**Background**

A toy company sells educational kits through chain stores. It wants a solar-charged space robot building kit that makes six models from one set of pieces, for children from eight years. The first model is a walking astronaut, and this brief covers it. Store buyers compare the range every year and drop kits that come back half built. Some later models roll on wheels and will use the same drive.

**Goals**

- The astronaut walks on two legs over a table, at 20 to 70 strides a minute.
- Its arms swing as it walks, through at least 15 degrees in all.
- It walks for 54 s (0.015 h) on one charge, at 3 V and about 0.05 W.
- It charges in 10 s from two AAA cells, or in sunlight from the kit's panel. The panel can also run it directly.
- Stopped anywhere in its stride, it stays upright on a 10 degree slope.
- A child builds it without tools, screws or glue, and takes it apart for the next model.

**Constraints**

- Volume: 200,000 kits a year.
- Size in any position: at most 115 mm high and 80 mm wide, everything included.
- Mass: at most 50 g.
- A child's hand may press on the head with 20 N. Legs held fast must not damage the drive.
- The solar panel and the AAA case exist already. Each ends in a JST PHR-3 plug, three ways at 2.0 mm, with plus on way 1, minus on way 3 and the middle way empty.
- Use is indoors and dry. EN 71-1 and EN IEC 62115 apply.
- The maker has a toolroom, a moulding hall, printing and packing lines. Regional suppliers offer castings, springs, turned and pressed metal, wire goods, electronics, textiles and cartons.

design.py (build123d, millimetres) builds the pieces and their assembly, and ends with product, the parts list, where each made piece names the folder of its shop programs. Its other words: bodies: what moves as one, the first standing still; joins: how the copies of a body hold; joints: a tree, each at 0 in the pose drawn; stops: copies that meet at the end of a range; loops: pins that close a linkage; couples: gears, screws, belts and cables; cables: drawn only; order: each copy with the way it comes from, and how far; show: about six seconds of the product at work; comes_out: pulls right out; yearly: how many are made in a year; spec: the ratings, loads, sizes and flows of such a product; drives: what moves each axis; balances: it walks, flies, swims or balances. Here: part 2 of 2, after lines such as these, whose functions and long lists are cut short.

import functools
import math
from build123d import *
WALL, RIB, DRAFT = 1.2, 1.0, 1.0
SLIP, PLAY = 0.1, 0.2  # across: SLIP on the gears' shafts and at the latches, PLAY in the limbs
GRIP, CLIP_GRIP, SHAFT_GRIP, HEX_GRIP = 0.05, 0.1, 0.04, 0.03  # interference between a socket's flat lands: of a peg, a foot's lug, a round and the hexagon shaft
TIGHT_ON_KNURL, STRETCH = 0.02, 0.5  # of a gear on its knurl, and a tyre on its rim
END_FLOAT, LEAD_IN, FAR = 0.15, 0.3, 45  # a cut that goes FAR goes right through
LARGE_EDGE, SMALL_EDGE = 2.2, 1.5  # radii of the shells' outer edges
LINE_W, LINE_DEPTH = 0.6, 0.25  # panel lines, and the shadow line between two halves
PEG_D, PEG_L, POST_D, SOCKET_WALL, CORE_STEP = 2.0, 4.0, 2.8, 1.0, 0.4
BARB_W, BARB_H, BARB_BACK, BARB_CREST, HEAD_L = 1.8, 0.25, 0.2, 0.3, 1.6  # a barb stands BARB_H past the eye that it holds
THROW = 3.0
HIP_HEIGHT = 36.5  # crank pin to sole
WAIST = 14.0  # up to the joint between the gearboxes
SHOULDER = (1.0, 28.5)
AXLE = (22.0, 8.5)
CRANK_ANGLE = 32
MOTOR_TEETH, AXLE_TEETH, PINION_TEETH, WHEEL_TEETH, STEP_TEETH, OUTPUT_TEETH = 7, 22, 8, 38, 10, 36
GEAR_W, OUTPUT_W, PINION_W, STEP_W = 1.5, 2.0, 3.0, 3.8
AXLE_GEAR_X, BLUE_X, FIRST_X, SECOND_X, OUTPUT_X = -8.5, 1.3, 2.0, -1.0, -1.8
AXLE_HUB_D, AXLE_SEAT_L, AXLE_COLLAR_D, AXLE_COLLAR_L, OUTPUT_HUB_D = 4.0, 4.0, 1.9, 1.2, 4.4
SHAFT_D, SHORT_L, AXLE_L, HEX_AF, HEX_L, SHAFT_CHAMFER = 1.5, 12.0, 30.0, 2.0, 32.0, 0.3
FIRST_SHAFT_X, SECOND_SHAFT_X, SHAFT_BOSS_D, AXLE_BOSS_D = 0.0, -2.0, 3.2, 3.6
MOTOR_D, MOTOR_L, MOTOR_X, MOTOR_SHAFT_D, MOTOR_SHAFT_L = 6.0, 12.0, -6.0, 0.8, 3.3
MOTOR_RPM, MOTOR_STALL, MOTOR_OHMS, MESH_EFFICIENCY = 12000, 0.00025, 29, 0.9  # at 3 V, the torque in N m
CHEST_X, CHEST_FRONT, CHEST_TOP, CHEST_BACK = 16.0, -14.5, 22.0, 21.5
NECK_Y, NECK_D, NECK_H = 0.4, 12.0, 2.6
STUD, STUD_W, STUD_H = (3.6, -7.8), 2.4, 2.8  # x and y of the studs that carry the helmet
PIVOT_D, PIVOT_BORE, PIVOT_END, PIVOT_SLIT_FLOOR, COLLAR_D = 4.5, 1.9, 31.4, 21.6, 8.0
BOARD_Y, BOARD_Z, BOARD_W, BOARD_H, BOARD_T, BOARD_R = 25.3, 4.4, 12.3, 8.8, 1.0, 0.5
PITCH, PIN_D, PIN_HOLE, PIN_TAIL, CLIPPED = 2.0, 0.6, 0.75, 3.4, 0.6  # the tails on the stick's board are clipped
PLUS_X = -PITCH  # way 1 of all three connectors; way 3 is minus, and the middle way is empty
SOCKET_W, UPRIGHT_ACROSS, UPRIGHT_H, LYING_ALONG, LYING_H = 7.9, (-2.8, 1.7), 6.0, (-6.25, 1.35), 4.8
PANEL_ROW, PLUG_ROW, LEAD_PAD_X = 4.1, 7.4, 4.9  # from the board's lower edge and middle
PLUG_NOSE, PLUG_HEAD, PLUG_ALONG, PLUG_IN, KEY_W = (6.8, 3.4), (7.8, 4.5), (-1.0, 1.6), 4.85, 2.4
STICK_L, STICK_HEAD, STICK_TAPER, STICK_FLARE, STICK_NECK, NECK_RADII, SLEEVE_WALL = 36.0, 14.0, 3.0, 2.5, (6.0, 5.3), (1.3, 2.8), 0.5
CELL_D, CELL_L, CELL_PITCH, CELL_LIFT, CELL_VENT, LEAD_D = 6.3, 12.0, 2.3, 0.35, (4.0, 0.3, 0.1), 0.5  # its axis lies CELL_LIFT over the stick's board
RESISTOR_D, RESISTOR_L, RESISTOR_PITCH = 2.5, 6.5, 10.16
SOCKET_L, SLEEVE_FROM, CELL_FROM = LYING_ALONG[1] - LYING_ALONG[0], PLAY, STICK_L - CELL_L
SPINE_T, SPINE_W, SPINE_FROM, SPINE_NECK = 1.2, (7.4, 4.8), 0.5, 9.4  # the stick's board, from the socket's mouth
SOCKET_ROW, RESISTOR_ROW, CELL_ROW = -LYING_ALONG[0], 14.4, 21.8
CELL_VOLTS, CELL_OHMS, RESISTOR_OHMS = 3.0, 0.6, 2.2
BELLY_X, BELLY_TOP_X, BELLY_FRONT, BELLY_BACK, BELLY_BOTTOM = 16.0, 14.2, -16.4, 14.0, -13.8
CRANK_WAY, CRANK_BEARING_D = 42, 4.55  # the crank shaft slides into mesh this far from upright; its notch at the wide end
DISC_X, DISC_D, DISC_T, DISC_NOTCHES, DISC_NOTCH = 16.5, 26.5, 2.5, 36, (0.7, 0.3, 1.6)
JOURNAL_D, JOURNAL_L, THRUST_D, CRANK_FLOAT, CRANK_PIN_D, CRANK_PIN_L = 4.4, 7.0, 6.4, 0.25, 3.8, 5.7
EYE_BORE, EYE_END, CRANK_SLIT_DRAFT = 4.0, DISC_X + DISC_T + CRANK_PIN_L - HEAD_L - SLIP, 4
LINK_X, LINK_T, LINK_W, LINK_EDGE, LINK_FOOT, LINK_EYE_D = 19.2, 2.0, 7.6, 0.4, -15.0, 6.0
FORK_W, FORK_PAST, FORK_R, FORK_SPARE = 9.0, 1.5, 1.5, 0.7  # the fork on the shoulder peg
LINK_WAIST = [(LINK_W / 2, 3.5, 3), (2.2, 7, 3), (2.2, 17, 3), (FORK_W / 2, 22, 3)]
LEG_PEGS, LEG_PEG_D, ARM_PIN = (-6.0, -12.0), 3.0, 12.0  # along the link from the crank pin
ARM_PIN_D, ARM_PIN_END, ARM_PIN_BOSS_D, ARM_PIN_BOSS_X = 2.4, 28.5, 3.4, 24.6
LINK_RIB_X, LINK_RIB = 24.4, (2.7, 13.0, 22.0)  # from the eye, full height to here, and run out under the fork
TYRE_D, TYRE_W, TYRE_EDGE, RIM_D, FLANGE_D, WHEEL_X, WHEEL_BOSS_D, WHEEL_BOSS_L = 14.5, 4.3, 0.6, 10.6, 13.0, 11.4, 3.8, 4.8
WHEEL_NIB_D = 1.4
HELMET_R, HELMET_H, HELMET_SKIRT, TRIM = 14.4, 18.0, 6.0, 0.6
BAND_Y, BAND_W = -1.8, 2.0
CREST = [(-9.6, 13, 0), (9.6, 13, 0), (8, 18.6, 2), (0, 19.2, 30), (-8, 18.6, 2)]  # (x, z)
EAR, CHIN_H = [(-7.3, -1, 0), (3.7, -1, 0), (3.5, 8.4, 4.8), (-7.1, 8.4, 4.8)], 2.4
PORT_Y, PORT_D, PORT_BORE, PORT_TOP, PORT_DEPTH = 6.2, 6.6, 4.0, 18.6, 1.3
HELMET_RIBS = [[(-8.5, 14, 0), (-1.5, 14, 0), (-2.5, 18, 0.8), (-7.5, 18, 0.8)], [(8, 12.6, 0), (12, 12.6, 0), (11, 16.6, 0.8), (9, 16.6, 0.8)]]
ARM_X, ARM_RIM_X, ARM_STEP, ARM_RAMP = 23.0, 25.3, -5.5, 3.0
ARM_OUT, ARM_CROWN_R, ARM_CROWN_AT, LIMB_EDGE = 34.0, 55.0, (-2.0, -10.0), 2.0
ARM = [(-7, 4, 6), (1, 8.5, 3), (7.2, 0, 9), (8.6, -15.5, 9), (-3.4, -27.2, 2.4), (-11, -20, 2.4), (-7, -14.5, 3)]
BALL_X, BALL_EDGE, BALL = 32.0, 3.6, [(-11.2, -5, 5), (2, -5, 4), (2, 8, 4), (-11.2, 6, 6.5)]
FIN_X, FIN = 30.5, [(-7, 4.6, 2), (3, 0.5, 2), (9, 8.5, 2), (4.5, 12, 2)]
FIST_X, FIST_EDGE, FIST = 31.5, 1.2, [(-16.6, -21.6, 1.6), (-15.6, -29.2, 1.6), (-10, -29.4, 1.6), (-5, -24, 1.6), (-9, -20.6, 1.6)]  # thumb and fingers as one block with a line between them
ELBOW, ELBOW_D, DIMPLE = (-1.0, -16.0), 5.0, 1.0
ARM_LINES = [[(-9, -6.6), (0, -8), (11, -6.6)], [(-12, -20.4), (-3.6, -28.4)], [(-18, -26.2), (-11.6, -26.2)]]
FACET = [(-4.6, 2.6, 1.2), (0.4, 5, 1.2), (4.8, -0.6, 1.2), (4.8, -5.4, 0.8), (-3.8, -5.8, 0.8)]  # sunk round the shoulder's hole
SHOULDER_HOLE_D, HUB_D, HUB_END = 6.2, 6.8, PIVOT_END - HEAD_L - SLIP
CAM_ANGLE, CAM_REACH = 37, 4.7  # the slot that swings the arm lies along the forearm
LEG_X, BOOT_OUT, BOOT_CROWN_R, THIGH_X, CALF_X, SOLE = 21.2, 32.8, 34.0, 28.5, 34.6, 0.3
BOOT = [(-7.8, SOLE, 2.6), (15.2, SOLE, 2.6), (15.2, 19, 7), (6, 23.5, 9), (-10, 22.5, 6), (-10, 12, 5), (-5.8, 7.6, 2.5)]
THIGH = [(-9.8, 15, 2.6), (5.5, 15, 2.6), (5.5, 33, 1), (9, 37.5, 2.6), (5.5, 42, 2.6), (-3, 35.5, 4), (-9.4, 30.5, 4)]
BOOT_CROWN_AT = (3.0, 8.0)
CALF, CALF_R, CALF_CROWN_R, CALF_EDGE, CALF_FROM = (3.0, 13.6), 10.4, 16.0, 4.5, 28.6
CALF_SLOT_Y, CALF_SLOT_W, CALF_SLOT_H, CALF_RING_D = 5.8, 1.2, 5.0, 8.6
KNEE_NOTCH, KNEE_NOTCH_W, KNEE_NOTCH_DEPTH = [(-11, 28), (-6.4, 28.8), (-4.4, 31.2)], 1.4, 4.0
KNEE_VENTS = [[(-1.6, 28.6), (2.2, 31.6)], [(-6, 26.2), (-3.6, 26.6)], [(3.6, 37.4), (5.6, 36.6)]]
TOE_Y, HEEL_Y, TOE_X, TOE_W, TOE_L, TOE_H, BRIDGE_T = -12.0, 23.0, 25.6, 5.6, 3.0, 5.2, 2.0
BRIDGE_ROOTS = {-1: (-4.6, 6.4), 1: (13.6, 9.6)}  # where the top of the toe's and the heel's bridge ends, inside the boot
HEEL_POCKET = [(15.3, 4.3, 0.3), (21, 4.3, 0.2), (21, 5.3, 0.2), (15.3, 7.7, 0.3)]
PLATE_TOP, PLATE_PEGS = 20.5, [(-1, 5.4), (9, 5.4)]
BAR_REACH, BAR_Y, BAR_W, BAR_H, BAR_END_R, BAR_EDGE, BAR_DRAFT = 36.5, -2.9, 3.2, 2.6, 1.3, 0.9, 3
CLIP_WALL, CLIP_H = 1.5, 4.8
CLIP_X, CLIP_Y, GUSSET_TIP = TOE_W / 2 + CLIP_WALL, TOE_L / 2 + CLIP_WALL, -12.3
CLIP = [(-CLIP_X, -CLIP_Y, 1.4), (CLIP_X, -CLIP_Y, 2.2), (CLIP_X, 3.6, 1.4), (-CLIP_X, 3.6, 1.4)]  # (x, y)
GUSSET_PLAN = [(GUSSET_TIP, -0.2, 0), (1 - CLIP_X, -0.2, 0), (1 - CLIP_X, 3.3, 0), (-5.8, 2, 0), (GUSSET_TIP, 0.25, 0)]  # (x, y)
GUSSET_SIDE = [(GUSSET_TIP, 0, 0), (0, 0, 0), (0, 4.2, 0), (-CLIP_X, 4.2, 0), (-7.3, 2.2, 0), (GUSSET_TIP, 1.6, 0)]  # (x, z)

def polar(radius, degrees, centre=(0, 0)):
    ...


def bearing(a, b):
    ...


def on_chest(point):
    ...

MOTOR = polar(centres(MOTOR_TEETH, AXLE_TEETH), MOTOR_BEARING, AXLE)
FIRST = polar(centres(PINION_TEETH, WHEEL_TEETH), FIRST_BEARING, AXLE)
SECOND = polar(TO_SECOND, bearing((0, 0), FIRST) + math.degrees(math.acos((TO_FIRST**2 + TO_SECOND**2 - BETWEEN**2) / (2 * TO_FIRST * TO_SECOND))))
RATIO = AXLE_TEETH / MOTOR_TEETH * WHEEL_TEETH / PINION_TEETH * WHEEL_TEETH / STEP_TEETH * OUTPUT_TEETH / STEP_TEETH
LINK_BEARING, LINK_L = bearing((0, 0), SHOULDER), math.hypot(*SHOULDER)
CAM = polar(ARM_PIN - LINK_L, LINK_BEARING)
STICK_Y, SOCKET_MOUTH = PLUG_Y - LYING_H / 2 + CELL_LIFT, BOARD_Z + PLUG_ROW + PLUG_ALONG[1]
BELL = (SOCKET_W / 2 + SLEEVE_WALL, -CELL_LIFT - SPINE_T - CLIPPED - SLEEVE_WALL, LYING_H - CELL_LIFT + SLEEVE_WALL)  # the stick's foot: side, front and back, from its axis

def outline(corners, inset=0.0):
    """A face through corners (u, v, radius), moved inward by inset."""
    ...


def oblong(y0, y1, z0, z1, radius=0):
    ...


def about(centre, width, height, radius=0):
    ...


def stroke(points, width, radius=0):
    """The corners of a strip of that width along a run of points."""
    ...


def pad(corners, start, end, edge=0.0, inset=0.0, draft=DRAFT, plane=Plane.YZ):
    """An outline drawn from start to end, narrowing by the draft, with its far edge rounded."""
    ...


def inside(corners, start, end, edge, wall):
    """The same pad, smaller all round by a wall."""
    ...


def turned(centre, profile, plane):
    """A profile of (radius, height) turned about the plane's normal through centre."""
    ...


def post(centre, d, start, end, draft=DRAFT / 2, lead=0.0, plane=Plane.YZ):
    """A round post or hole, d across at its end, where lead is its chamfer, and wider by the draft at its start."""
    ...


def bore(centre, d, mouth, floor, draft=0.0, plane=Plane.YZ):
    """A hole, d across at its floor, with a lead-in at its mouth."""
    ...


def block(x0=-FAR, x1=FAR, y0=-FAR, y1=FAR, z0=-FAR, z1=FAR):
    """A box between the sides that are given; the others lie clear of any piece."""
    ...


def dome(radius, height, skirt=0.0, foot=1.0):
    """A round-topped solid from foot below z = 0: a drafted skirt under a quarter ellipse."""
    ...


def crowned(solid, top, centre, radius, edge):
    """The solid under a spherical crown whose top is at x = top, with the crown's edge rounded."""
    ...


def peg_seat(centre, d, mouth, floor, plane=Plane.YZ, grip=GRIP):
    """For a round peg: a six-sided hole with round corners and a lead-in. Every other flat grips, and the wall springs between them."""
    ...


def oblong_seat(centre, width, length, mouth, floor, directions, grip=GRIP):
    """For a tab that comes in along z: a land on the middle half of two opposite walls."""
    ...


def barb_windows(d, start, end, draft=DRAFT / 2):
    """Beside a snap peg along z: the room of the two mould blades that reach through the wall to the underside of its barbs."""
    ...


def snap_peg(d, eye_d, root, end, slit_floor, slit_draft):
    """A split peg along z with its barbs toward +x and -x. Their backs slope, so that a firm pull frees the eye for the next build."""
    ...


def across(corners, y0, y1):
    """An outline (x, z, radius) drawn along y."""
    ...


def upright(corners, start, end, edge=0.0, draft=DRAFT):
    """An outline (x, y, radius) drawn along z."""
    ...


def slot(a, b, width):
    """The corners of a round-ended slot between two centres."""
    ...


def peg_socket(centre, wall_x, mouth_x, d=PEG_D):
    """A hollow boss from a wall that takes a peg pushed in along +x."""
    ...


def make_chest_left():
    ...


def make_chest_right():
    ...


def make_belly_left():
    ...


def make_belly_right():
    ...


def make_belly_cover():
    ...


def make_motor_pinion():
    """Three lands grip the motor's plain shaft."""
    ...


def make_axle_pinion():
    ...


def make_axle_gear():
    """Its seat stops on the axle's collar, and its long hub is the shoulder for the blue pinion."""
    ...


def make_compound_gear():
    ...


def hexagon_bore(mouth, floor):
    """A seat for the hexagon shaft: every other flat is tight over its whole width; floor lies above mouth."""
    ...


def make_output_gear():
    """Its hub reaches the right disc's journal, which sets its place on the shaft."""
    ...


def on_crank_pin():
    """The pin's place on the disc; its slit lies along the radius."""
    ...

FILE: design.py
def make_crank_disc():
    """Along z from its inner face, with the snap pin toward -x."""
    pin_end, (notch_w, notch_depth, notch_l) = DISC_T + CRANK_PIN_L, DISC_NOTCH
    with BuildPart() as disc:
        add(post((0, 0), DISC_D, 0, DISC_T, lead=0.5, plane=Plane.XY))
        add(post((0, 0), DISC_D - 2 * WALL, 0, DISC_T - WALL, plane=Plane.XY), mode=Mode.SUBTRACT)
        with BuildSketch():
            with PolarLocations(DISC_D / 2, DISC_NOTCHES, 180 / DISC_NOTCHES):
                Rectangle(2 * notch_depth, notch_w)
        extrude(amount=notch_l, mode=Mode.SUBTRACT)
        add(post((0, 0), THRUST_D, DISC_T - WALL, BELLY_X + CRANK_FLOAT - DISC_X, plane=Plane.XY))
        add(post((0, 0), JOURNAL_D - 0.1, 0, -JOURNAL_L, lead=LEAD_IN, plane=Plane.XY))
        add(hexagon_bore(-JOURNAL_L, HEX_L / 2 - DISC_X), mode=Mode.SUBTRACT)
        add(on_crank_pin() * snap_peg(CRANK_PIN_D, EYE_BORE, DISC_T, pin_end, DISC_T, CRANK_SLIT_DRAFT))
        add([on_crank_pin() * window for window in barb_windows(CRANK_PIN_D, -WALL, pin_end - HEAD_L)], mode=Mode.SUBTRACT)
    return disc.part


def axle_profile():
    """(radius, place) along the wheel axle: chamfered ends, and an upset collar whose cone lies in the lead-in of the gear's seat."""
    radius, end, rise = SHAFT_D / 2, AXLE_L / 2, (AXLE_COLLAR_D - SHAFT_D) / 2
    start = AXLE_GEAR_X + AXLE_SEAT_L - LEAD_IN + TIGHT_ON_KNURL / 2
    collar = [(radius, start), (radius + rise, start + rise), (radius + rise, start + AXLE_COLLAR_L - rise), (radius, start + AXLE_COLLAR_L)]
    tip = [(radius, end - SHAFT_CHAMFER), (radius - SHAFT_CHAMFER, end), (0, end)]
    return [(r, -z) for r, z in tip[::-1]] + collar + tip


def make_wheel_axle():
    """Knurled under gear and pinion only; each comes on over plain wire, from its own end."""
    with BuildPart() as axle:
        add(turned((0, 0), axle_profile(), Plane.XY))
    return axle.part


def make_short_shaft():
    with BuildPart() as shaft:
        Cylinder(SHAFT_D / 2, SHORT_L)
        chamfer(shaft.edges().filter_by(GeomType.CIRCLE), SHAFT_CHAMFER)
    return shaft.part


def make_hexagon_shaft():
    end, tip = HEX_L / 2, HEX_AF / 2 - SHAFT_CHAMFER
    with BuildPart() as shaft:
        with BuildSketch():
            RegularPolygon(HEX_AF / 2, 6, major_radius=False)
        extrude(amount=end, both=True)
        add(turned((0, 0), [(0, -end), (tip, -end), (tip + 1, 1 - end), (tip + 1, end - 1), (tip, end), (0, end)], Plane.XY), mode=Mode.INTERSECT)
    return shaft.part


def wheel_seat():
    return peg_seat((0, 0), SHAFT_D, 0, AXLE_L / 2 - WHEEL_X, Plane.XY, SHAFT_GRIP)


def make_wheel():
    with BuildPart() as wheel:
        add(post((0, 0), FLANGE_D, 0, WALL, plane=Plane.XY))
        add(post((0, 0), RIM_D, WALL, WALL + TYRE_W, lead=LEAD_IN, plane=Plane.XY))
        add(post((0, 0), RIM_D - 2 * WALL, WALL + TYRE_W, WALL, plane=Plane.XY), mode=Mode.SUBTRACT)
        add(post((0, 0), WHEEL_BOSS_D, WALL, WHEEL_BOSS_L, lead=0.5, plane=Plane.XY))
        add(post((0, 0), WHEEL_NIB_D, WHEEL_BOSS_L, WALL + TYRE_W, lead=LEAD_IN, plane=Plane.XY))
        add(wheel_seat(), mode=Mode.SUBTRACT)
    return wheel.part


def make_tyre():
    with BuildPart() as tyre:
        Cylinder(TYRE_D / 2, TYRE_W, align=(Align.CENTER, Align.CENTER, Align.MIN))
        fillet(tyre.edges().filter_by(GeomType.CIRCLE), TYRE_EDGE)
        Hole((RIM_D - STRETCH) / 2)
    return tyre.part


# ---------------------------------------------------------------- helmet and limbs


@functools.cache
def helmet_body(wall=0.0):
    return dome(HELMET_R - wall, HELMET_H - wall, HELMET_SKIRT)


def make_helmet():
    port = (0, PORT_Y)
    with BuildPart() as helmet:
        # Visor band, ear pads and chin strap stand proud of the dome
        add(block(y0=BAND_Y - BAND_W / 2, y1=BAND_Y + BAND_W / 2))
        add(pad(EAR, -FAR, FAR, draft=0))
        add(block(y1=BAND_Y, z1=CHIN_H))
        add(helmet_body(-TRIM), mode=Mode.INTERSECT)
        add(helmet_body())
        # Crest, the two ribs, and the port on which the station stands
        add(across(CREST, BAND_Y + BAND_W / 2 - 0.1, BAND_Y + BAND_W / 2 - 0.1 + RIB))
        add([pad(rib, -WALL / 2, WALL / 2, draft=0) for rib in HELMET_RIBS])
        add(post(port, PORT_D, HELMET_SKIRT, PORT_TOP, draft=DRAFT, lead=LEAD_IN, plane=Plane.XY))
        add(helmet_body(WALL), mode=Mode.SUBTRACT)
        add(post(port, PORT_BORE, PORT_TOP, PORT_TOP - PORT_DEPTH, plane=Plane.XY), mode=Mode.SUBTRACT)
        # Sockets for the chest's studs
        for side in (1, -1):
            x, y = side * STUD[0], STUD[1] - NECK_Y
            room = [oblong_seat((x, y), STUD_W, STUD_W, 0, STUD_H, (90, 270)), upright(about((x, y), STUD_W - PLAY, STUD_W - PLAY), STUD_H, HELMET_H, draft=DRAFT / 2)]
            boss = upright(about((x, y), STUD_W + 2 * RIB, STUD_W + 2 * RIB, RIB), 0, HELMET_H, draft=-DRAFT / 2)
            add(boss.cut(*room) & helmet_body(WALL / 2))
        split(bisect_by=Plane.XY, keep=Keep.TOP)
    return helmet.part


def link_eye():
    return bore((0, 0), EYE_BORE, LINK_X, EYE_END)


def make_leg_link():
    """Along z from the crank pin; one moulding serves both sides."""
    face, low, high = LINK_X + LINK_T, LINK_L - THROW - FORK_SPARE, LINK_L + THROW + FORK_PAST
    edge = [(LINK_W / 2, LINK_FOOT, LINK_W / 2 - SLIP), *LINK_WAIST, (FORK_W / 2, high, FORK_R)]
    with BuildPart() as link:
        add(pad(edge + [(-y, z, radius) for y, z, radius in edge[::-1]], LINK_X, face, LINK_EDGE))
        # The fork runs on the shoulder peg's flats
        add(pad(slot((0, low), (0, high), PIVOT_D + PLAY), LINK_X - 1, face + 1, draft=0), mode=Mode.SUBTRACT)
        # Eye, and the rib that stiffens the waist
        add(post((0, 0), LINK_EYE_D, face, EYE_END))
        rib = [(face - 0.5, LINK_RIB[0], 0), (LINK_RIB_X, LINK_RIB[0], 0), (LINK_RIB_X, LINK_RIB[1], 0), (face, LINK_RIB[2], 0), (face - 0.5, LINK_RIB[2], 0)]
        add(pad(oblong(-WALL / 2, WALL / 2, LINK_RIB[0], LINK_RIB[2]), face, LINK_RIB_X + 1, draft=DRAFT / 2) & across(rib, -FAR, FAR))
        add(link_eye(), mode=Mode.SUBTRACT)
        # Pegs for the leg, and the pin that swings the arm
        add([post((0, z), LEG_PEG_D, face, face + PEG_L, draft=0, lead=LEAD_IN) for z in LEG_PEGS])
        add(post((0, ARM_PIN), ARM_PIN_BOSS_D, face, ARM_PIN_BOSS_X, lead=LEAD_IN))
        add(post((0, ARM_PIN), ARM_PIN_D, face, ARM_PIN_END, lead=LEAD_IN))
    return link.part


@functools.cache
def arm_body(wall=0.0):
    """Upper arm and forearm under one crowned face, with shoulder, fin and fist; with a wall, the room inside."""
    with BuildPart() as body:
        add(crowned(pad(ARM, ARM_X, ARM_OUT + 1, inset=wall), ARM_OUT - wall, ARM_CROWN_AT, ARM_CROWN_R - wall, LIMB_EDGE - wall))
        add(inside(BALL, ARM_X, BALL_X, BALL_EDGE, wall))
        add(inside(FIN, ARM_X, FIN_X, SMALL_EDGE, wall))
        add(inside(FIST, ARM_X, FIST_X, FIST_EDGE, wall))
    return body.part


def arm_relief():
    """Below the shoulder the arm stands further out, to pass the link's rib and pin boss."""
    return across([(0, -FAR, 0), (ARM_RIM_X, -FAR, 0), (ARM_RIM_X, ARM_STEP - ARM_RAMP, 0), (ARM_X, ARM_STEP, 0), (0, ARM_STEP, 0)], -FAR, FAR)


def arm_dimples():
    """The recess for the shoulder peg's barbs, and the one at the elbow."""
    return [post((0, 0), SHOULDER_HOLE_D, ARM_OUT + 1, HUB_END), post(ELBOW, ELBOW_D, ARM_OUT + 1, ARM_OUT - DIMPLE - 0.3)]


@functools.cache
def make_arm_left():
    ends = [polar(way * CAM_REACH, 90 - CAM_ANGLE, CAM) for way in (1, -1)]
    hub_x = LINK_X + LINK_T + PLAY
    with BuildPart() as arm:
        add(arm_body())
        for points in ARM_LINES:
            add(pad(stroke(points, LINE_W), ARM_X - 1, ARM_OUT + 1, draft=0) - arm_body(LINE_DEPTH), mode=Mode.SUBTRACT)
        add(pad(FACET, HUB_END, ARM_OUT + 1, draft=0) - arm_body(LINE_DEPTH), mode=Mode.SUBTRACT)
        add(arm_body(WALL), mode=Mode.SUBTRACT)
        # Shoulder hub, backing of the elbow's dimple, and the slot for the link's pin
        hub = post((0, 0), HUB_D, HUB_END, hub_x).fuse(post((0, 0), SHOULDER_HOLE_D + 2 * RIB, ARM_OUT, HUB_END - WALL))
        backing = post(ELBOW, ELBOW_D + 2 * RIB, ARM_OUT, ARM_OUT - DIMPLE - WALL - 0.3)
        track = pad(slot(*ends, ARM_PIN_D + PLAY + 2 * RIB), ARM_RIM_X, ARM_OUT, draft=-DRAFT / 2) - pad(slot(*ends, ARM_PIN_D + PLAY + 0.1), ARM_RIM_X, ARM_OUT, draft=DRAFT / 2)
        add([feature & (arm_body(WALL / 2) + block(x1=ARM_X)) for feature in (hub, backing, track)])
        add(arm_relief(), mode=Mode.SUBTRACT)
        add(bore((0, 0), PIVOT_D + PLAY, hub_x, HUB_END, DRAFT / 2), mode=Mode.SUBTRACT)
        add(arm_dimples(), mode=Mode.SUBTRACT)
    return arm.part


def make_arm_right():
    return mirror(make_arm_left(), Plane.YZ)


@functools.cache
def leg_body(wall=0.0):
    """Boot, calf and thigh; with a wall, the room inside."""
    with BuildPart() as body:
        add(crowned(pad(BOOT, LEG_X, BOOT_OUT + 1, inset=wall), BOOT_OUT - wall, BOOT_CROWN_AT, BOOT_CROWN_R - wall, LIMB_EDGE - wall))
        add(inside(THIGH, LEG_X, THIGH_X, LARGE_EDGE, wall))
        add(crowned(post(CALF, 2 * (CALF_R - wall), LEG_X, CALF_X + 1, draft=DRAFT), CALF_X - wall, CALF, CALF_CROWN_R - wall, CALF_EDGE - wall))
    return body.part


def leg_relief():
    """Room for the link's eye."""
    return post((0, HIP_HEIGHT), LINK_EYE_D + 0.5, LEG_X, DISC_X + DISC_T + CRANK_PIN_L + 0.3)


def toe(y, way):
    """A lug that hangs from a bridge out of the boot, for a foot bar to be pushed up on; way is -1 at the toe and 1 at the heel."""
    (root, top), tip, back = BRIDGE_ROOTS[way], y + way * TOE_L / 2, y - way * TOE_L / 2
    corners = [(root, top, 0), (tip, TOE_H - 0.2, 0.6), (tip, SOLE, LEAD_IN), (back, SOLE, LEAD_IN), (back, TOE_H - BRIDGE_T, 0), (root, TOE_H - BRIDGE_T, 0)]
    lead_in = [(TOE_X + side * (TOE_W / 2 - LEAD_IN + rise), SOLE + rise, 0) for side, rise in ((-1, -1), (1, -1), (1, 2 * top), (-1, 2 * top))]
    return pad(corners, TOE_X - TOE_W / 2, TOE_X + TOE_W / 2, draft=0) & across(lead_in, -FAR, FAR)


def heel_pocket():
    """Cores out the heel's deep bridge from the inner side."""
    return pad(HEEL_POCKET, TOE_X - TOE_W / 2, TOE_X + TOE_W / 2 - WALL)


@functools.cache
def make_leg_left():
    with BuildPart() as leg:
        add(leg_body())
        add([toe(TOE_Y, -1), toe(HEEL_Y, 1)])
        ring = post(CALF, CALF_RING_D + LINE_W, BOOT_OUT - 2, CALF_X + 1, draft=0) - post(CALF, CALF_RING_D - LINE_W, BOOT_OUT - 2, CALF_X + 1, draft=0)
        add(ring - leg_body(LINE_DEPTH), mode=Mode.SUBTRACT)
        add([leg_body(WALL), heel_pocket()], mode=Mode.SUBTRACT)
        # Slots in the calf, the notch of the knee and its vents
        for way in (1, -1):
            add(pad(about((CALF[0] + way * CALF_SLOT_Y, CALF[1] + 1), CALF_SLOT_W, CALF_SLOT_H), CALF_X, CALF_FROM), mode=Mode.SUBTRACT)
        add(pad(stroke(KNEE_NOTCH, KNEE_NOTCH_W), THIGH_X + 1, THIGH_X - KNEE_NOTCH_DEPTH), mode=Mode.SUBTRACT)
        for points in KNEE_VENTS:
            add(pad(stroke(points, RIB), THIGH_X + 1, THIGH_X - 2, draft=0), mode=Mode.SUBTRACT)
        # Sockets for the link's and the plate's pegs
        add([peg_socket(polar(z, LINK_BEARING, (0, HIP_HEIGHT)), BOOT_OUT, LEG_X, LEG_PEG_D) & leg_body(WALL / 2) for z in LEG_PEGS])
        add([peg_socket(centre, BOOT_OUT, LEG_X + WALL) & leg_body(WALL / 2) for centre in PLATE_PEGS])
        add(leg_relief(), mode=Mode.SUBTRACT)
    return leg.part


def make_leg_right():
    return mirror(make_leg_left(), Plane.YZ)


@functools.cache
def make_boot_plate_left():
    with BuildPart() as plate:
        add(pad(BOOT, LEG_X, LEG_X + WALL, inset=WALL + 0.1))
        add(block(z0=PLATE_TOP), mode=Mode.SUBTRACT)
        add([post(centre, PEG_D, LEG_X + WALL, LEG_X + WALL + PEG_L, draft=0, lead=LEAD_IN) for centre in PLATE_PEGS])
    return plate.part


def make_boot_plate_right():
    return mirror(make_boot_plate_left(), Plane.YZ)


@functools.cache
def make_foot_bar_a():
    """For the left toe, and turned round for the right heel: it reaches toward -x, past the robot's middle."""
    with BuildPart() as bar:
        add(upright(CLIP, 0, CLIP_H, BAR_EDGE, BAR_DRAFT))
        add(upright(oblong(-BAR_REACH, RIB - CLIP_X, BAR_Y, BAR_Y + BAR_W, BAR_END_R), 0, BAR_H, BAR_EDGE, BAR_DRAFT))
        add(upright(GUSSET_PLAN, 0, CLIP_H) & across(GUSSET_SIDE, -FAR, FAR))
        # Seat for the lug, and the way for its bridge
        add(oblong_seat((0, 0), TOE_W, TOE_L, CLIP_H, 0, (0, 180), CLIP_GRIP), mode=Mode.SUBTRACT)
        add(block(-(TOE_W + SLIP) / 2, (TOE_W + SLIP) / 2, y0=TOE_L / 2, z0=TOE_H - BRIDGE_T), mode=Mode.SUBTRACT)
    return bar.part


def make_foot_bar_b():
    """For the right toe and the left heel."""
    return mirror(make_foot_bar_a(), Plane.YZ)


# ---------------------------------------------------------------- electrics


def row(y):
    """The three ways of a connector."""
    return [(k * PITCH, y) for k in (-1, 0, 1)]


def make_board():
    """From the middle of its lower edge, with holes for the panel socket, the plug and the motor's two leads."""
    with BuildPart() as board:
        with BuildSketch():
            RectangleRounded(BOARD_W, BOARD_H, BOARD_R, align=(Align.CENTER, Align.MIN))
            with Locations(*row(PANEL_ROW), *row(PLUG_ROW), (LEAD_PAD_X, PANEL_ROW), (-LEAD_PAD_X, PANEL_ROW)):
                Circle(PIN_HOLE / 2, mode=Mode.SUBTRACT)
        extrude(amount=BOARD_T)
    return board.part


def spine_corners():
    """The stick's board: wide under the socket, narrow in the neck."""
    half = [(SPINE_W[0] / 2, SPINE_FROM), (SPINE_W[0] / 2, SOCKET_L), (SPINE_W[1] / 2, SPINE_NECK), (SPINE_W[1] / 2, CELL_FROM)]
    return half + [(-x, y) for x, y in half[::-1]]


def make_stick_board():
    """The stick's spine, from the socket's mouth to the cell: it carries both, and the resistor between them."""
    with BuildPart() as board:
        with BuildSketch():
            Polygon(*spine_corners(), align=None)
            leads = [spot for way in (1, -1) for spot in ((0, RESISTOR_ROW + way * RESISTOR_PITCH / 2), (way * CELL_PITCH / 2, CELL_ROW))]
            with Locations(*row(SOCKET_ROW), *leads):
                Circle(PIN_HOLE / 2, mode=Mode.SUBTRACT)
        extrude(amount=SPINE_T)
    return board.part


def make_stick_socket():
    """JST S3B-PH-K, from its middle pin; the mouth faces -y, with the slot for the plug's key on top."""
    mouth = LYING_ALONG[0]
    with BuildPart() as socket:
        add(block(-SOCKET_W / 2, SOCKET_W / 2, *LYING_ALONG, 0, LYING_H))
        with Locations((0, mouth, LYING_H / 2)):
            Box(PLUG_NOSE[0] + SLIP, 2 * PLUG_IN, PLUG_NOSE[1] + SLIP, mode=Mode.SUBTRACT)
            Box(KEY_W + SLIP, 2 * PLUG_IN, LYING_H, align=(Align.CENTER, Align.CENTER, Align.MIN), mode=Mode.SUBTRACT)
        with GridLocations(PITCH, 0, 3, 1):
            Cylinder(PIN_D / 2, SPINE_T + CLIPPED, align=(Align.CENTER, Align.CENTER, Align.MAX))
    return socket.part


def make_panel_socket():
    """JST B3B-PH-K, from its middle pin; the mouth faces +z, with the slot for the plug's key toward +y."""
    with BuildPart() as socket:
        add(block(-SOCKET_W / 2, SOCKET_W / 2, *UPRIGHT_ACROSS, 0, UPRIGHT_H))
        with Locations((0, sum(UPRIGHT_ACROSS) / 2, UPRIGHT_H)):
            Box(PLUG_NOSE[0] + SLIP, PLUG_NOSE[1] + SLIP, 2 * PLUG_IN, mode=Mode.SUBTRACT)
            Box(KEY_W + SLIP, UPRIGHT_H, 2 * PLUG_IN, align=(Align.CENTER, Align.MIN, Align.CENTER), mode=Mode.SUBTRACT)
        with Locations((0, 0, -PIN_TAIL)), GridLocations(PITCH, 0, 3, 1):
            Cylinder(PIN_D / 2, PIN_TAIL + UPRIGHT_H - 1, align=(Align.CENTER, Align.CENTER, Align.MIN))
    return socket.part


def make_plug():
    """Lies on the board, from its middle tail; its keyed nose, sized as JST PHR-3, points to +y over the board's edge."""
    shoulder, middle = PLUG_ALONG[1], PLUG_HEAD[1] / 2
    with BuildPart() as plug:
        with Locations((0, shoulder, middle)):
            Box(PLUG_NOSE[0], PLUG_IN, PLUG_NOSE[1], align=(Align.CENTER, Align.MIN, Align.CENTER))
        chamfer(plug.faces().sort_by(Axis.Y)[-1].edges(), LEAD_IN)
        add(block(-KEY_W / 2, KEY_W / 2, shoulder, shoulder + PLUG_IN - 1, middle, PLUG_HEAD[1]))
        add(block(-PLUG_HEAD[0] / 2, PLUG_HEAD[0] / 2, *PLUG_ALONG, 0, PLUG_HEAD[1]))
        with GridLocations(PITCH, 0, 3, 1):
            Cylinder(PIN_D / 2, PIN_TAIL, align=(Align.CENTER, Align.CENTER, Align.MAX))
    return plug.part


def bent_lead(*points):
    """A bare lead through three points, bent at the middle one."""
    with BuildPart() as lead:
        with BuildLine() as path:
            FilletPolyline(*points, radius=0.6 * LEAD_D)
        with BuildSketch(Plane(points[0], z_dir=path.line % 0)):
            Circle(LEAD_D / 2)
        sweep()
    return lead.part

def make_resistor():
    """Axial, size 0207: lies along y on the board, with its leads bent down and clipped."""
    axis = RESISTOR_D / 2
    with BuildPart() as resistor:
        with Locations((0, 0, axis)):
            Cylinder(RESISTOR_D / 2, RESISTOR_L, rotation=(90, 0, 0))
        fillet(resistor.edges().filter_by(GeomType.CIRCLE), RESISTOR_D / 4)
        add([bent_lead((0, way * RESISTOR_L / 2, axis), (0, way * RESISTOR_PITCH / 2, axis), (0, way * RESISTOR_PITCH / 2, -SPINE_T - CLIPPED)) for way in (1, -1)])
    return resistor.part


def make_cell():
    """From its base, with the vent scored in its top; both leads leave the base and are bent toward -y into the board."""
    length, width, depth = CELL_VENT
    with BuildPart() as cell:
        Cylinder(CELL_D / 2, CELL_L, align=(Align.CENTER, Align.CENTER, Align.MIN))
        fillet(cell.edges().filter_by(GeomType.CIRCLE), 0.4)
        with Locations((0, 0, CELL_L)), PolarLocations(0, 2, angular_range=180):
            Box(length, width, 2 * depth, mode=Mode.SUBTRACT)
        for x in (CELL_PITCH / 2, -CELL_PITCH / 2):
            add(bent_lead((x, 0, 0), (x, 0, CELL_ROW - CELL_FROM), (x, -CELL_LIFT - SPINE_T - CLIPPED, CELL_ROW - CELL_FROM)))
    return cell.part


def stick_body(wall=0.0):
    """The stick's foot, neck and head, from the socket's mouth; with a wall, the room inside."""
    foot = oblong(-BELL[0], BELL[0], *BELL[1:], SLEEVE_WALL + PLAY)
    neck = [(x, y, NECK_RADII[y > 0]) for x, y, _ in about((0, 0), *STICK_NECK)]
    head, shoulder = CELL_D / 2 + SLEEVE_WALL - wall, STICK_L - STICK_HEAD
    with BuildPart() as body:
        for corners, z in ((foot, SLEEVE_FROM), (foot, SOCKET_L + SLEEVE_WALL - wall), (neck, SOCKET_L + STICK_FLARE), (neck, shoulder)):
            with BuildSketch(Plane.XY.offset(z)):
                add(outline(corners, wall))
        loft(ruled=True)
        start = (STICK_NECK[1] / 2 - SLIP - wall, shoulder - STICK_TAPER)
        add(turned((0, 0), [(0, start[1]), start, (head, shoulder), (head, STICK_L), (0, STICK_L)], Plane.XY))
    return body.part


def make_stick_sleeve():
    """Heat-shrink tube as it sits on socket, board and cell."""
    with BuildPart() as sleeve:
        add(stick_body())
        fillet(sleeve.faces().sort_by(Axis.Z)[-1].edges(), SLEEVE_WALL / 2)
        add(stick_body(SLEEVE_WALL), mode=Mode.SUBTRACT)
        add(block(-SOCKET_W / 2, SOCKET_W / 2, -CELL_LIFT, LYING_H - CELL_LIFT, 0, SOCKET_L), mode=Mode.SUBTRACT)
    return sleeve.part


def make_motor():
    """From its front face, the can toward +z."""
    with BuildPart() as can:
        Cylinder(MOTOR_D / 2, MOTOR_L, align=(Align.CENTER, Align.CENTER, Align.MIN))
        chamfer(can.edges().filter_by(GeomType.CIRCLE), 0.1)
        Cylinder(MOTOR_SHAFT_D / 2 + 0.02, MOTOR_L - 2, align=(Align.CENTER, Align.CENTER, Align.MIN), mode=Mode.SUBTRACT)
    return can.part


def make_motor_shaft():
    with BuildPart() as shaft:
        with Locations((0, 0, -MOTOR_SHAFT_L)):
            Cylinder(MOTOR_SHAFT_D / 2, MOTOR_SHAFT_L + MOTOR_L - 2.05, align=(Align.CENTER, Align.CENTER, Align.MIN))
    return shaft.part


# ---------------------------------------------------------------- pose


def stride(side):
    """For the left (1) or right (-1) side: the crank pin, the link's direction, the link's pin in the arm, and the arm's swing."""
    pin = polar(-side * THROW, CRANK_ANGLE)
    line = bearing(pin, SHOULDER)
    arm_pin = polar(ARM_PIN, line, pin)
    offset = math.hypot(*CAM) * math.cos(math.radians(bearing((0, 0), CAM) + CAM_ANGLE))
    return pin, line, arm_pin, bearing(SHOULDER, arm_pin) + math.degrees(math.acos(offset / math.dist(SHOULDER, arm_pin))) + CAM_ANGLE


def meshed(phase, teeth, centre, other_teeth, other_centre):
    """Where a tooth of the other gear points, when a tooth of this one points at phase."""
    way = bearing(centre, other_centre)
    return way + 180 + 180 / other_teeth + (way - phase) * teeth / other_teeth


SIDES = {"left": 1, "right": -1}
PIN, LINE, ARM_PIN_AT, SWING = ({side: stride(side)[k] for side in (1, -1)} for k in range(4))
SECOND_PHASE = meshed(CRANK_ANGLE, OUTPUT_TEETH, (0, 0), STEP_TEETH, SECOND)
FIRST_PHASE = meshed(SECOND_PHASE, WHEEL_TEETH, SECOND, STEP_TEETH, FIRST)
AXLE_PHASE = meshed(FIRST_PHASE, WHEEL_TEETH, FIRST, PINION_TEETH, AXLE)
MOTOR_PHASE = meshed(AXLE_PHASE, AXLE_TEETH, AXLE, MOTOR_TEETH, MOTOR)

HEEL = Pos(0, *PIN[1]) * Rot(LINE[1] - LINK_BEARING, 0, 0) * Pos(0, HEEL_Y + CLIP_Y, -HIP_HEIGHT)
BODY = Pos(0, 0, -HEEL.position.Z)
TORSO = BODY * Pos(0, 0, WAIST)
LINK = {side: BODY * Pos(0, *PIN[side]) * Rot(LINE[side] - 90, 0, 0) * Rot(0, 0, 90 - 90 * side) for side in (1, -1)}
LEG = {side: BODY * Pos(0, *PIN[side]) * Rot(LINE[side] - LINK_BEARING, 0, 0) * Pos(0, 0, -HIP_HEIGHT) for side in (1, -1)}
ARM_AT = {side: BODY * Pos(0, *SHOULDER) * Rot(SWING[side], 0, 0) for side in (1, -1)}
BOARD = TORSO * Plane((0, BOARD_Y, BOARD_Z), x_dir=(-1, 0, 0), z_dir=(0, 1, 0)).location
STICK = TORSO * Pos(0, STICK_Y, SOCKET_MOUTH)
SPINE = BOARD * Pos(0, SOCKET_MOUTH - BOARD_Z, STICK_Y - CELL_LIFT - SPINE_T - BOARD_Y)


def on_shaft(centre, x, phase=0.0, side=1):
    """The place of a piece whose own z lies along a shaft, toward that side."""
    return BODY * Plane.YZ.offset(side * x).location * Pos(*centre) * Rot(0, 0, phase) * Rot(0, 90 - 90 * side, 0)


def at(x, y, z, place=BODY):
    return [round(v, 3) for v in (place * Pos(x, y, z)).position]


def way(x, y, z, place=BODY):
    return [round(v, 4) for v in ((place * Pos(x, y, z)).position - place.position).normalized()]


if __name__ == "__main__":
    compound_gear, short_shaft, crank_disc, leg_link = make_compound_gear(), make_short_shaft(), make_crank_disc(), make_leg_link()
    wheel, tyre, foot_bar_a, foot_bar_b = make_wheel(), make_tyre(), make_foot_bar_a(), make_foot_bar_b()
    assembly = Compound(children=[
        TORSO * make_chest_left(),  # Chest left-1
        TORSO * make_chest_right(),  # Chest right-1
        TORSO * Pos(0, NECK_Y, CHEST_TOP) * make_helmet(),  # Helmet-1
        BODY * make_belly_left(),  # Belly left-1
        BODY * make_belly_right(),  # Belly right-1
        BODY * make_belly_cover(),  # Belly cover-1
        on_shaft(MOTOR, MOTOR_X) * make_motor(),  # Motor-1
        on_shaft(MOTOR, MOTOR_X) * make_motor_shaft(),  # Motor shaft-1
        on_shaft(MOTOR, MOTOR_X - MOTOR_SHAFT_L + PINION_W, MOTOR_PHASE + 180) * Rot(0, 180, 0) * make_motor_pinion(),  # Motor pinion-1
        on_shaft(AXLE, 0) * make_wheel_axle(),  # Wheel axle-1
        on_shaft(AXLE, AXLE_GEAR_X, AXLE_PHASE) * make_axle_gear(),  # Axle gear-1
        on_shaft(AXLE, BLUE_X, AXLE_PHASE) * make_axle_pinion(),  # Axle pinion-1
        *[on_shaft(AXLE, WHEEL_X, side=side) * wheel for side in (1, -1)],  # Wheel
        *[on_shaft(AXLE, WHEEL_X + WALL, side=side) * tyre for side in (1, -1)],  # Tyre
        on_shaft(FIRST, FIRST_SHAFT_X) * short_shaft,  # Short shaft-1
        on_shaft(SECOND, SECOND_SHAFT_X) * short_shaft,  # Short shaft-2
        on_shaft(FIRST, FIRST_X, FIRST_PHASE) * compound_gear,  # Compound gear-1
        on_shaft(SECOND, SECOND_X, SECOND_PHASE) * compound_gear,  # Compound gear-2
        on_shaft((0, 0), 0, CRANK_ANGLE) * make_hexagon_shaft(),  # Hexagon shaft-1
        on_shaft((0, 0), OUTPUT_X, CRANK_ANGLE) * make_output_gear(),  # Output gear-1
        *[on_shaft((0, 0), DISC_X, CRANK_ANGLE, side) * crank_disc for side in (1, -1)],  # Crank disc
        *[LINK[side] * leg_link for side in (1, -1)],  # Leg link
        LEG[1] * make_leg_left(),  # Leg left-1
        LEG[-1] * make_leg_right(),  # Leg right-1
        LEG[1] * make_boot_plate_left(),  # Boot plate left-1
        LEG[-1] * make_boot_plate_right(),  # Boot plate right-1
        LEG[1] * Pos(TOE_X, TOE_Y) * foot_bar_a,  # Foot bar A-1
        LEG[-1] * Pos(-TOE_X, HEEL_Y) * Rot(0, 0, 180) * foot_bar_a,  # Foot bar A-2
        LEG[1] * Pos(TOE_X, HEEL_Y) * Rot(0, 0, 180) * foot_bar_b,  # Foot bar B-1
        LEG[-1] * Pos(-TOE_X, TOE_Y) * foot_bar_b,  # Foot bar B-2
        ARM_AT[1] * make_arm_left(),  # Arm left-1
        ARM_AT[-1] * make_arm_right(),  # Arm right-1
        BOARD * make_board(),  # Board-1
        BOARD * Pos(0, PLUG_ROW, BOARD_T) * make_plug(),  # Plug-1
        BOARD * Pos(0, PANEL_ROW, BOARD_T) * make_panel_socket(),  # Panel socket-1
        SPINE * make_stick_board(),  # Stick board-1
        SPINE * Pos(0, SOCKET_ROW, SPINE_T) * make_stick_socket(),  # Stick socket-1
        SPINE * Pos(0, RESISTOR_ROW, SPINE_T) * make_resistor(),  # Resistor-1
        STICK * Pos(0, 0, CELL_FROM) * make_cell(),  # Cell-1
        STICK * make_stick_sleeve(),  # Stick sleeve-1
    ])

WHITE, GREY, GREEN, ACETAL = "white plastic", "#3a3a3c plastic", "#2fa84a plastic", "acetal (POM)"
X, OUT_LEFT, OUT_RIGHT = [1, 0, 0], [1, 0, 0], [-1, 0, 0]
UP, DOWN = way(0, 0, 1), way(0, 0, -1)
PLUS_SIDE = 1 if at(PLUS_X, 0, 0, BOARD)[0] > 0 else -1
MOTOR_NAME = "coreless DC motor 612, 3 V 0.08 W, 12000 rpm, with leads"
STALL = MOTOR_STALL * MOTOR_OHMS / (MOTOR_OHMS + RESISTOR_OHMS + CELL_OHMS) * RATIO * MESH_EFFICIENCY**4


def made(material, finish, *names):
    return {name: {"folder": name.lower().replace(" ", "_"), "material": material, "finish": finish} for name in names}


def hinge(name, on, moves, x, centre):
    return {"name": name, "type": "hinge", "on": on, "moves": moves, "at": at(x, *centre), "axis": X}


def slot_loop(slotted, pinned, x, centre, along):
    return {"type": "slot", "between": [slotted, pinned], "at": at(x, *centre), "axis": X, "along": along}


def put(copy, direction=None, travel=0):
    return {"put": [copy], "from": direction, "travel": travel} if direction else {"put": [copy]}


def motor_lead(side, finish):
    """From the motor's back, in a free loop, to its hole in the board on the left (1) or right (-1)."""
    y, z = on_chest(MOTOR)
    end, pad_z = MOTOR_X + MOTOR_L, BOARD_Z + PANEL_ROW
    lane = 0.35 * side
    points = [((end, y - 0.8 + lane, z + 0.8 + lane), (1, 0, 0)), ((end + 2.6, y - 2.6 + lane, z + 2.6 + lane), (0, -1, 1))]
    if side > 0:
        points += [((end + 1.1, y - 3.1, pad_z - 0.3), (-1, 0.4, 0.8)), ((LEAD_PAD_X, y + 1, pad_z), (0, 1, 0))]
    else:
        points += [((end, y - 3.7, pad_z), (-1, 0.9, 1.3)), ((2.8 - LEAD_PAD_X, y - 2.6, pad_z - 0.2), (-1, 0.3, 0)), ((-LEAD_PAD_X, y + 1, pad_z), (0, 1, 0))]
    points.append(((side * LEAD_PAD_X, BOARD_Y, pad_z), (0, 1, 0)))
    return {"d": LEAD_D, "finish": finish, "through": [["body", at(*point, TORSO), way(*heading, TORSO)] for point, heading in points]}


def limb_steps(name, side):
    out, back, k = [side, 0, 0], [-side, 0, 0], 1 + (side < 0)
    leg = [put(f"Leg {name}-1"), put(f"Boot plate {name}-1", back, 10), {"put": [f"Foot bar A-{k}", f"Foot bar B-{k}"], "from": way(0, 0, -1, LEG[side]), "travel": 10}]
    # The link's fork goes on the shoulder peg from below, behind the barbs; then its eye snaps on the crank pin
    link = {"put": [f"Leg link-{k}"], "path": [[6 * v for v in out], [11 * v for v in way(0, 0, -1, LINK[side])], [12 * v for v in out]]}
    return [{"group": f"{name} leg", "steps": leg}, link, put(f"@{name} leg", out, 55), put(f"Arm {name}-1", out, 20)]


product = {
    "name": "Solar space robot kit, astronaut build",
    "yearly": 200000,
    "pieces": {
        **made("ABS", WHITE, "Chest left", "Chest right", "Belly left", "Belly right", "Belly cover", "Wheel"),
        **made("ABS", WHITE, "Arm left", "Arm right", "Leg left", "Leg right", "Boot plate left", "Boot plate right"),
        **made("ABS", GREY, "Helmet", "Crank disc", "Leg link", "Foot bar A", "Foot bar B"),
        **made(ACETAL, WHITE, "Motor pinion", "Axle gear"),
        **made(ACETAL, "#2a6fd6 plastic", "Axle pinion"),
        **made(ACETAL, "#f2c81e plastic", "Compound gear"),
        **made(ACETAL, GREY, "Output gear"),
        **made("rubber NR", "black rubber", "Tyre"),
        **made("cold-heading steel C10C", "nickel", "Wheel axle"),
        **made("steel C45", "nickel", "Short shaft", "Hexagon shaft"),
        **made("FR4", "green", "Board", "Stick board"),
        "Motor": {"bought": MOTOR_NAME, "finish": "nickel", "material": "steel", "grams": 1.5},
        "Motor shaft": {"bought": MOTOR_NAME, "finish": "steel", "material": "steel", "grams": 0.06},
        "Stick socket": {"bought": "connector JST S3B-PH-K, 2 A", "finish": WHITE, "material": "PA6", "grams": 0.2},
        "Panel socket": {"bought": "connector JST B3B-PH-K, 2 A", "finish": WHITE, "material": "PA6", "grams": 0.2},
        "Plug": {"bought": "board plug, 3 ways at 2.0, right-angle solder tails, mates with JST PH, 2 A", "finish": WHITE, "material": "PA6", "grams": 0.2},
        "Cell": {"bought": "supercapacitor cell 3.0 V (3.3 V surge) 1 F, sleeved radial can 6.3 x 12", "finish": GREEN, "material": "aluminium", "grams": 0.7},
        "Resistor": {"bought": "fusible resistor 2.2 ohm 0.5 W, axial 0207", "finish": "grey paint", "material": "ceramic", "grams": 0.2},
        "Stick sleeve": {"bought": "heat-shrink tube 12/4, thin single wall, 0.75 recovered", "finish": GREEN, "material": "LDPE", "grams": 0.45},
    },
    "bodies": {
        "body": ["Chest left-1"],
        "rotor": ["Motor shaft-1", "Motor pinion-1"],
        "axle": ["Wheel axle-1", "Axle gear-1", "Axle pinion-1", "Wheel-1", "Wheel-2", "Tyre-1", "Tyre-2"],
        "first gear": ["Compound gear-1"],
        "second gear": ["Compound gear-2"],
        "crank": ["Hexagon shaft-1", "Output gear-1", "Crank disc-1", "Crank disc-2"],
        "left leg": ["Leg link-1", "Leg left-1", "Boot plate left-1", "Foot bar A-1", "Foot bar B-1"],
        "right leg": ["Leg link-2", "Leg right-1", "Boot plate right-1", "Foot bar A-2", "Foot bar B-2"],
        "stick": ["Stick board-1", "Stick socket-1", "Resistor-1", "Cell-1", "Stick sleeve-1"],
        "left arm": ["Arm left-1"],
        "right arm": ["Arm right-1"],
    },
    "joins": [
        ["Chest left-1", "Chest right-1", "press"],
        ["Belly left-1", "Belly right-1", "press"],
        *[[f"Short shaft-{k}", f"Belly {name}-1", "press"] for k in (1, 2) for name in SIDES],
        ["Motor-1", "Chest right-1", "press"],
        ["Motor pinion-1", "Motor shaft-1", "press"],
        *[[f"Chest {name}-1", f"Belly {name}-1", "snap"] for name in SIDES],
        *[["Helmet-1", f"Chest {name}-1", "press"] for name in SIDES],
        *[["Belly cover-1", f"Belly {name}-1", "press"] for name in SIDES],
        *[[copy, "Wheel axle-1", "press"] for copy in ("Axle gear-1", "Axle pinion-1", "Wheel-1", "Wheel-2")],
        *[[f"Tyre-{k}", f"Wheel-{k}", "press"] for k in (1, 2)],
        *[[copy, "Hexagon shaft-1", "press"] for copy in ("Output gear-1", "Crank disc-1", "Crank disc-2")],
        *[[copy, f"Leg {name}-1", "press"] for k, name in enumerate(SIDES, 1) for copy in (f"Leg link-{k}", f"Boot plate {name}-1", f"Foot bar A-{k}", f"Foot bar B-{k}")],
        *[[f"Leg link-{k}", f"Crank disc-{k}", "snap"] for k in (1, 2)],
        *[[f"Arm {name}-1", f"Chest {name}-1", "snap"] for name in SIDES],
        *[[copy, "Board-1", "solder"] for copy in ("Plug-1", "Panel socket-1")],
        *[[copy, "Stick board-1", "solder"] for copy in ("Stick socket-1", "Resistor-1", "Cell-1")],
        *[[copy, "Stick sleeve-1", "crimp"] for copy in ("Stick socket-1", "Cell-1")],
    ],
    "joints": [
        hinge("crank", "body", "crank", 0, (0, 0)),
        hinge("second gear", "body", "second gear", SECOND_X, SECOND),
        hinge("first gear", "body", "first gear", FIRST_X, FIRST),
        hinge("wheel axle", "body", "axle", 0, AXLE),
        hinge("motor", "body", "rotor", MOTOR_X, MOTOR),
        *[hinge(f"{name} hip", "crank", f"{name} leg", side * (LINK_X + LINK_T), PIN[side]) for name, side in SIDES.items()],
        *[hinge(f"{name} shoulder", "body", f"{name} arm", side * ARM_RIM_X, SHOULDER) for name, side in SIDES.items()],
        {"name": "stick", "type": "slide", "on": "body", "moves": "stick", "at": at(0, 0, 0, STICK), "axis": UP, "range": [0, 2 * PLUG_IN], "comes_out": True},
    ],
    "stops": [{"joint": "stick", "at": 0, "between": ["Stick socket-1", "Plug-1"]}],
    "loops": [
        *[slot_loop(f"{name} leg", "body", side * (LINK_X + LINK_T / 2), SHOULDER, way(0, 0, 1, LINK[side])) for name, side in SIDES.items()],
        *[slot_loop(f"{name} arm", f"{name} leg", side * (ARM_RIM_X + ARM_PIN_END) / 2, ARM_PIN_AT[side], way(0, *polar(1, 90 - CAM_ANGLE), ARM_AT[side])) for name, side in SIDES.items()],
    ],
    "couples": [
        {"follows": "second gear", "drive": "crank", "ratio": -OUTPUT_TEETH / STEP_TEETH, "between": ["Compound gear-2", "Output gear-1"]},
        {"follows": "first gear", "drive": "second gear", "ratio": -WHEEL_TEETH / STEP_TEETH, "between": ["Compound gear-1", "Compound gear-2"]},
        {"follows": "wheel axle", "drive": "first gear", "ratio": -WHEEL_TEETH / PINION_TEETH, "between": ["Axle pinion-1", "Compound gear-1"]},
        {"follows": "motor", "drive": "wheel axle", "ratio": -AXLE_TEETH / MOTOR_TEETH, "between": ["Motor pinion-1", "Axle gear-1"]},
    ],
    "drives": [{"joint": "crank", "by": ["Motor-1", "Motor shaft-1"], "rated": round(STALL / 3, 3), "peak": round(STALL, 3), "speed": round(6 * MOTOR_RPM / RATIO), "brake": False}],
    "balances": True,
    # One rail, 3 V falling to 2 V in a minute's walk, at 16 mA (0.1 A stalled): the cell's plus lead, resistor, way 1 of stick socket and plug,
    # board, red lead, motor, and back by the blue lead and way 3. The resistor holds a short circuit or the charging current to 1.1 A.
    # The stick is charged off the robot: its socket takes the PHR-3 plug of the kit's solar panel or AAA case, plus on way 1.
    # The panel socket takes the same plugs, to run the motor without the stick. There is no driver, switch, brake or sensor: pulling the stick stops it.
    "cables": [motor_lead(PLUS_SIDE, "red plastic"), motor_lead(-PLUS_SIDE, "blue plastic")],
    "order": [
        # The motor unit is made at the bench, its leads soldered to the board, and goes into the shell as one
        {"group": "motor unit", "steps": [
            put("Board-1"),
            {"put": ["Plug-1", "Panel socket-1"], "from": way(0, 1, 0), "travel": 8},
            {"put": ["Motor-1", "Motor shaft-1"], "from": DOWN, "travel": 10},
            put("Motor pinion-1", OUT_RIGHT, 8),
        ]},
        {"group": "axle", "steps": [put("Wheel axle-1"), put("Axle gear-1", OUT_RIGHT, 14), put("Axle pinion-1", OUT_LEFT, 18)]},
        {"group": "left wheel", "steps": [put("Wheel-1"), put("Tyre-1", OUT_LEFT, 8)]},
        {"group": "right wheel", "steps": [put("Wheel-2"), put("Tyre-2", OUT_RIGHT, 8)]},
        {"group": "stick", "steps": [
            put("Stick board-1"),
            {"put": ["Stick socket-1", "Resistor-1", "Cell-1"], "from": way(0, 1, 0), "travel": 10},
            put("Stick sleeve-1", UP, STICK_L + 2),  # slid on wide, then shrunk
        ]},
        {"group": "crank", "steps": [put("Hexagon shaft-1"), put("Crank disc-2", OUT_RIGHT, 10), put("Output gear-1", OUT_LEFT, 26), put("Crank disc-1", OUT_LEFT, 10)]},
        {"group": "lower gearbox", "steps": [
            put("Belly right-1"),
            {"put": ["Short shaft-1", "Short shaft-2"], "from": OUT_LEFT, "travel": 12},
            put("Compound gear-2", OUT_LEFT, 14),
            put("Compound gear-1", OUT_LEFT, 14),
            put("Belly left-1", OUT_LEFT, 14),
            {"put": ["@crank"], "path": [[3 * v for v in way(0, *polar(-1, 90 - CRANK_WAY))], [28 * v for v in DOWN]]},
            put("Belly cover-1", DOWN, 18),
        ]},
        put("Chest right-1"),
        put("@axle", OUT_LEFT, 20),
        put("@motor unit", OUT_LEFT, 28),
        put("Chest left-1", OUT_LEFT, 22),
        put("@left wheel", OUT_LEFT, 10),
        put("@right wheel", OUT_RIGHT, 10),
        put("@lower gearbox", DOWN, 34),
        *limb_steps("left", 1),
        *limb_steps("right", -1),
        put("Helmet-1", UP, 8),
        put("@stick", UP, 12),
    ],
    "show": [{"move": {"crank": 1440}, "seconds": 6, "steady": True}],
    "spec": {
        "grams": 40, "volts": CELL_VOLTS, "watts": 0.05, "run_hours": 0.015,
        "loads": [{"on": "Helmet-1", "newtons": 20, "way": [0, 0, -1]}, {"joint": "crank", "newton_metres": round(STALL, 3)}],  # a child's hand, and a stall
    },
}
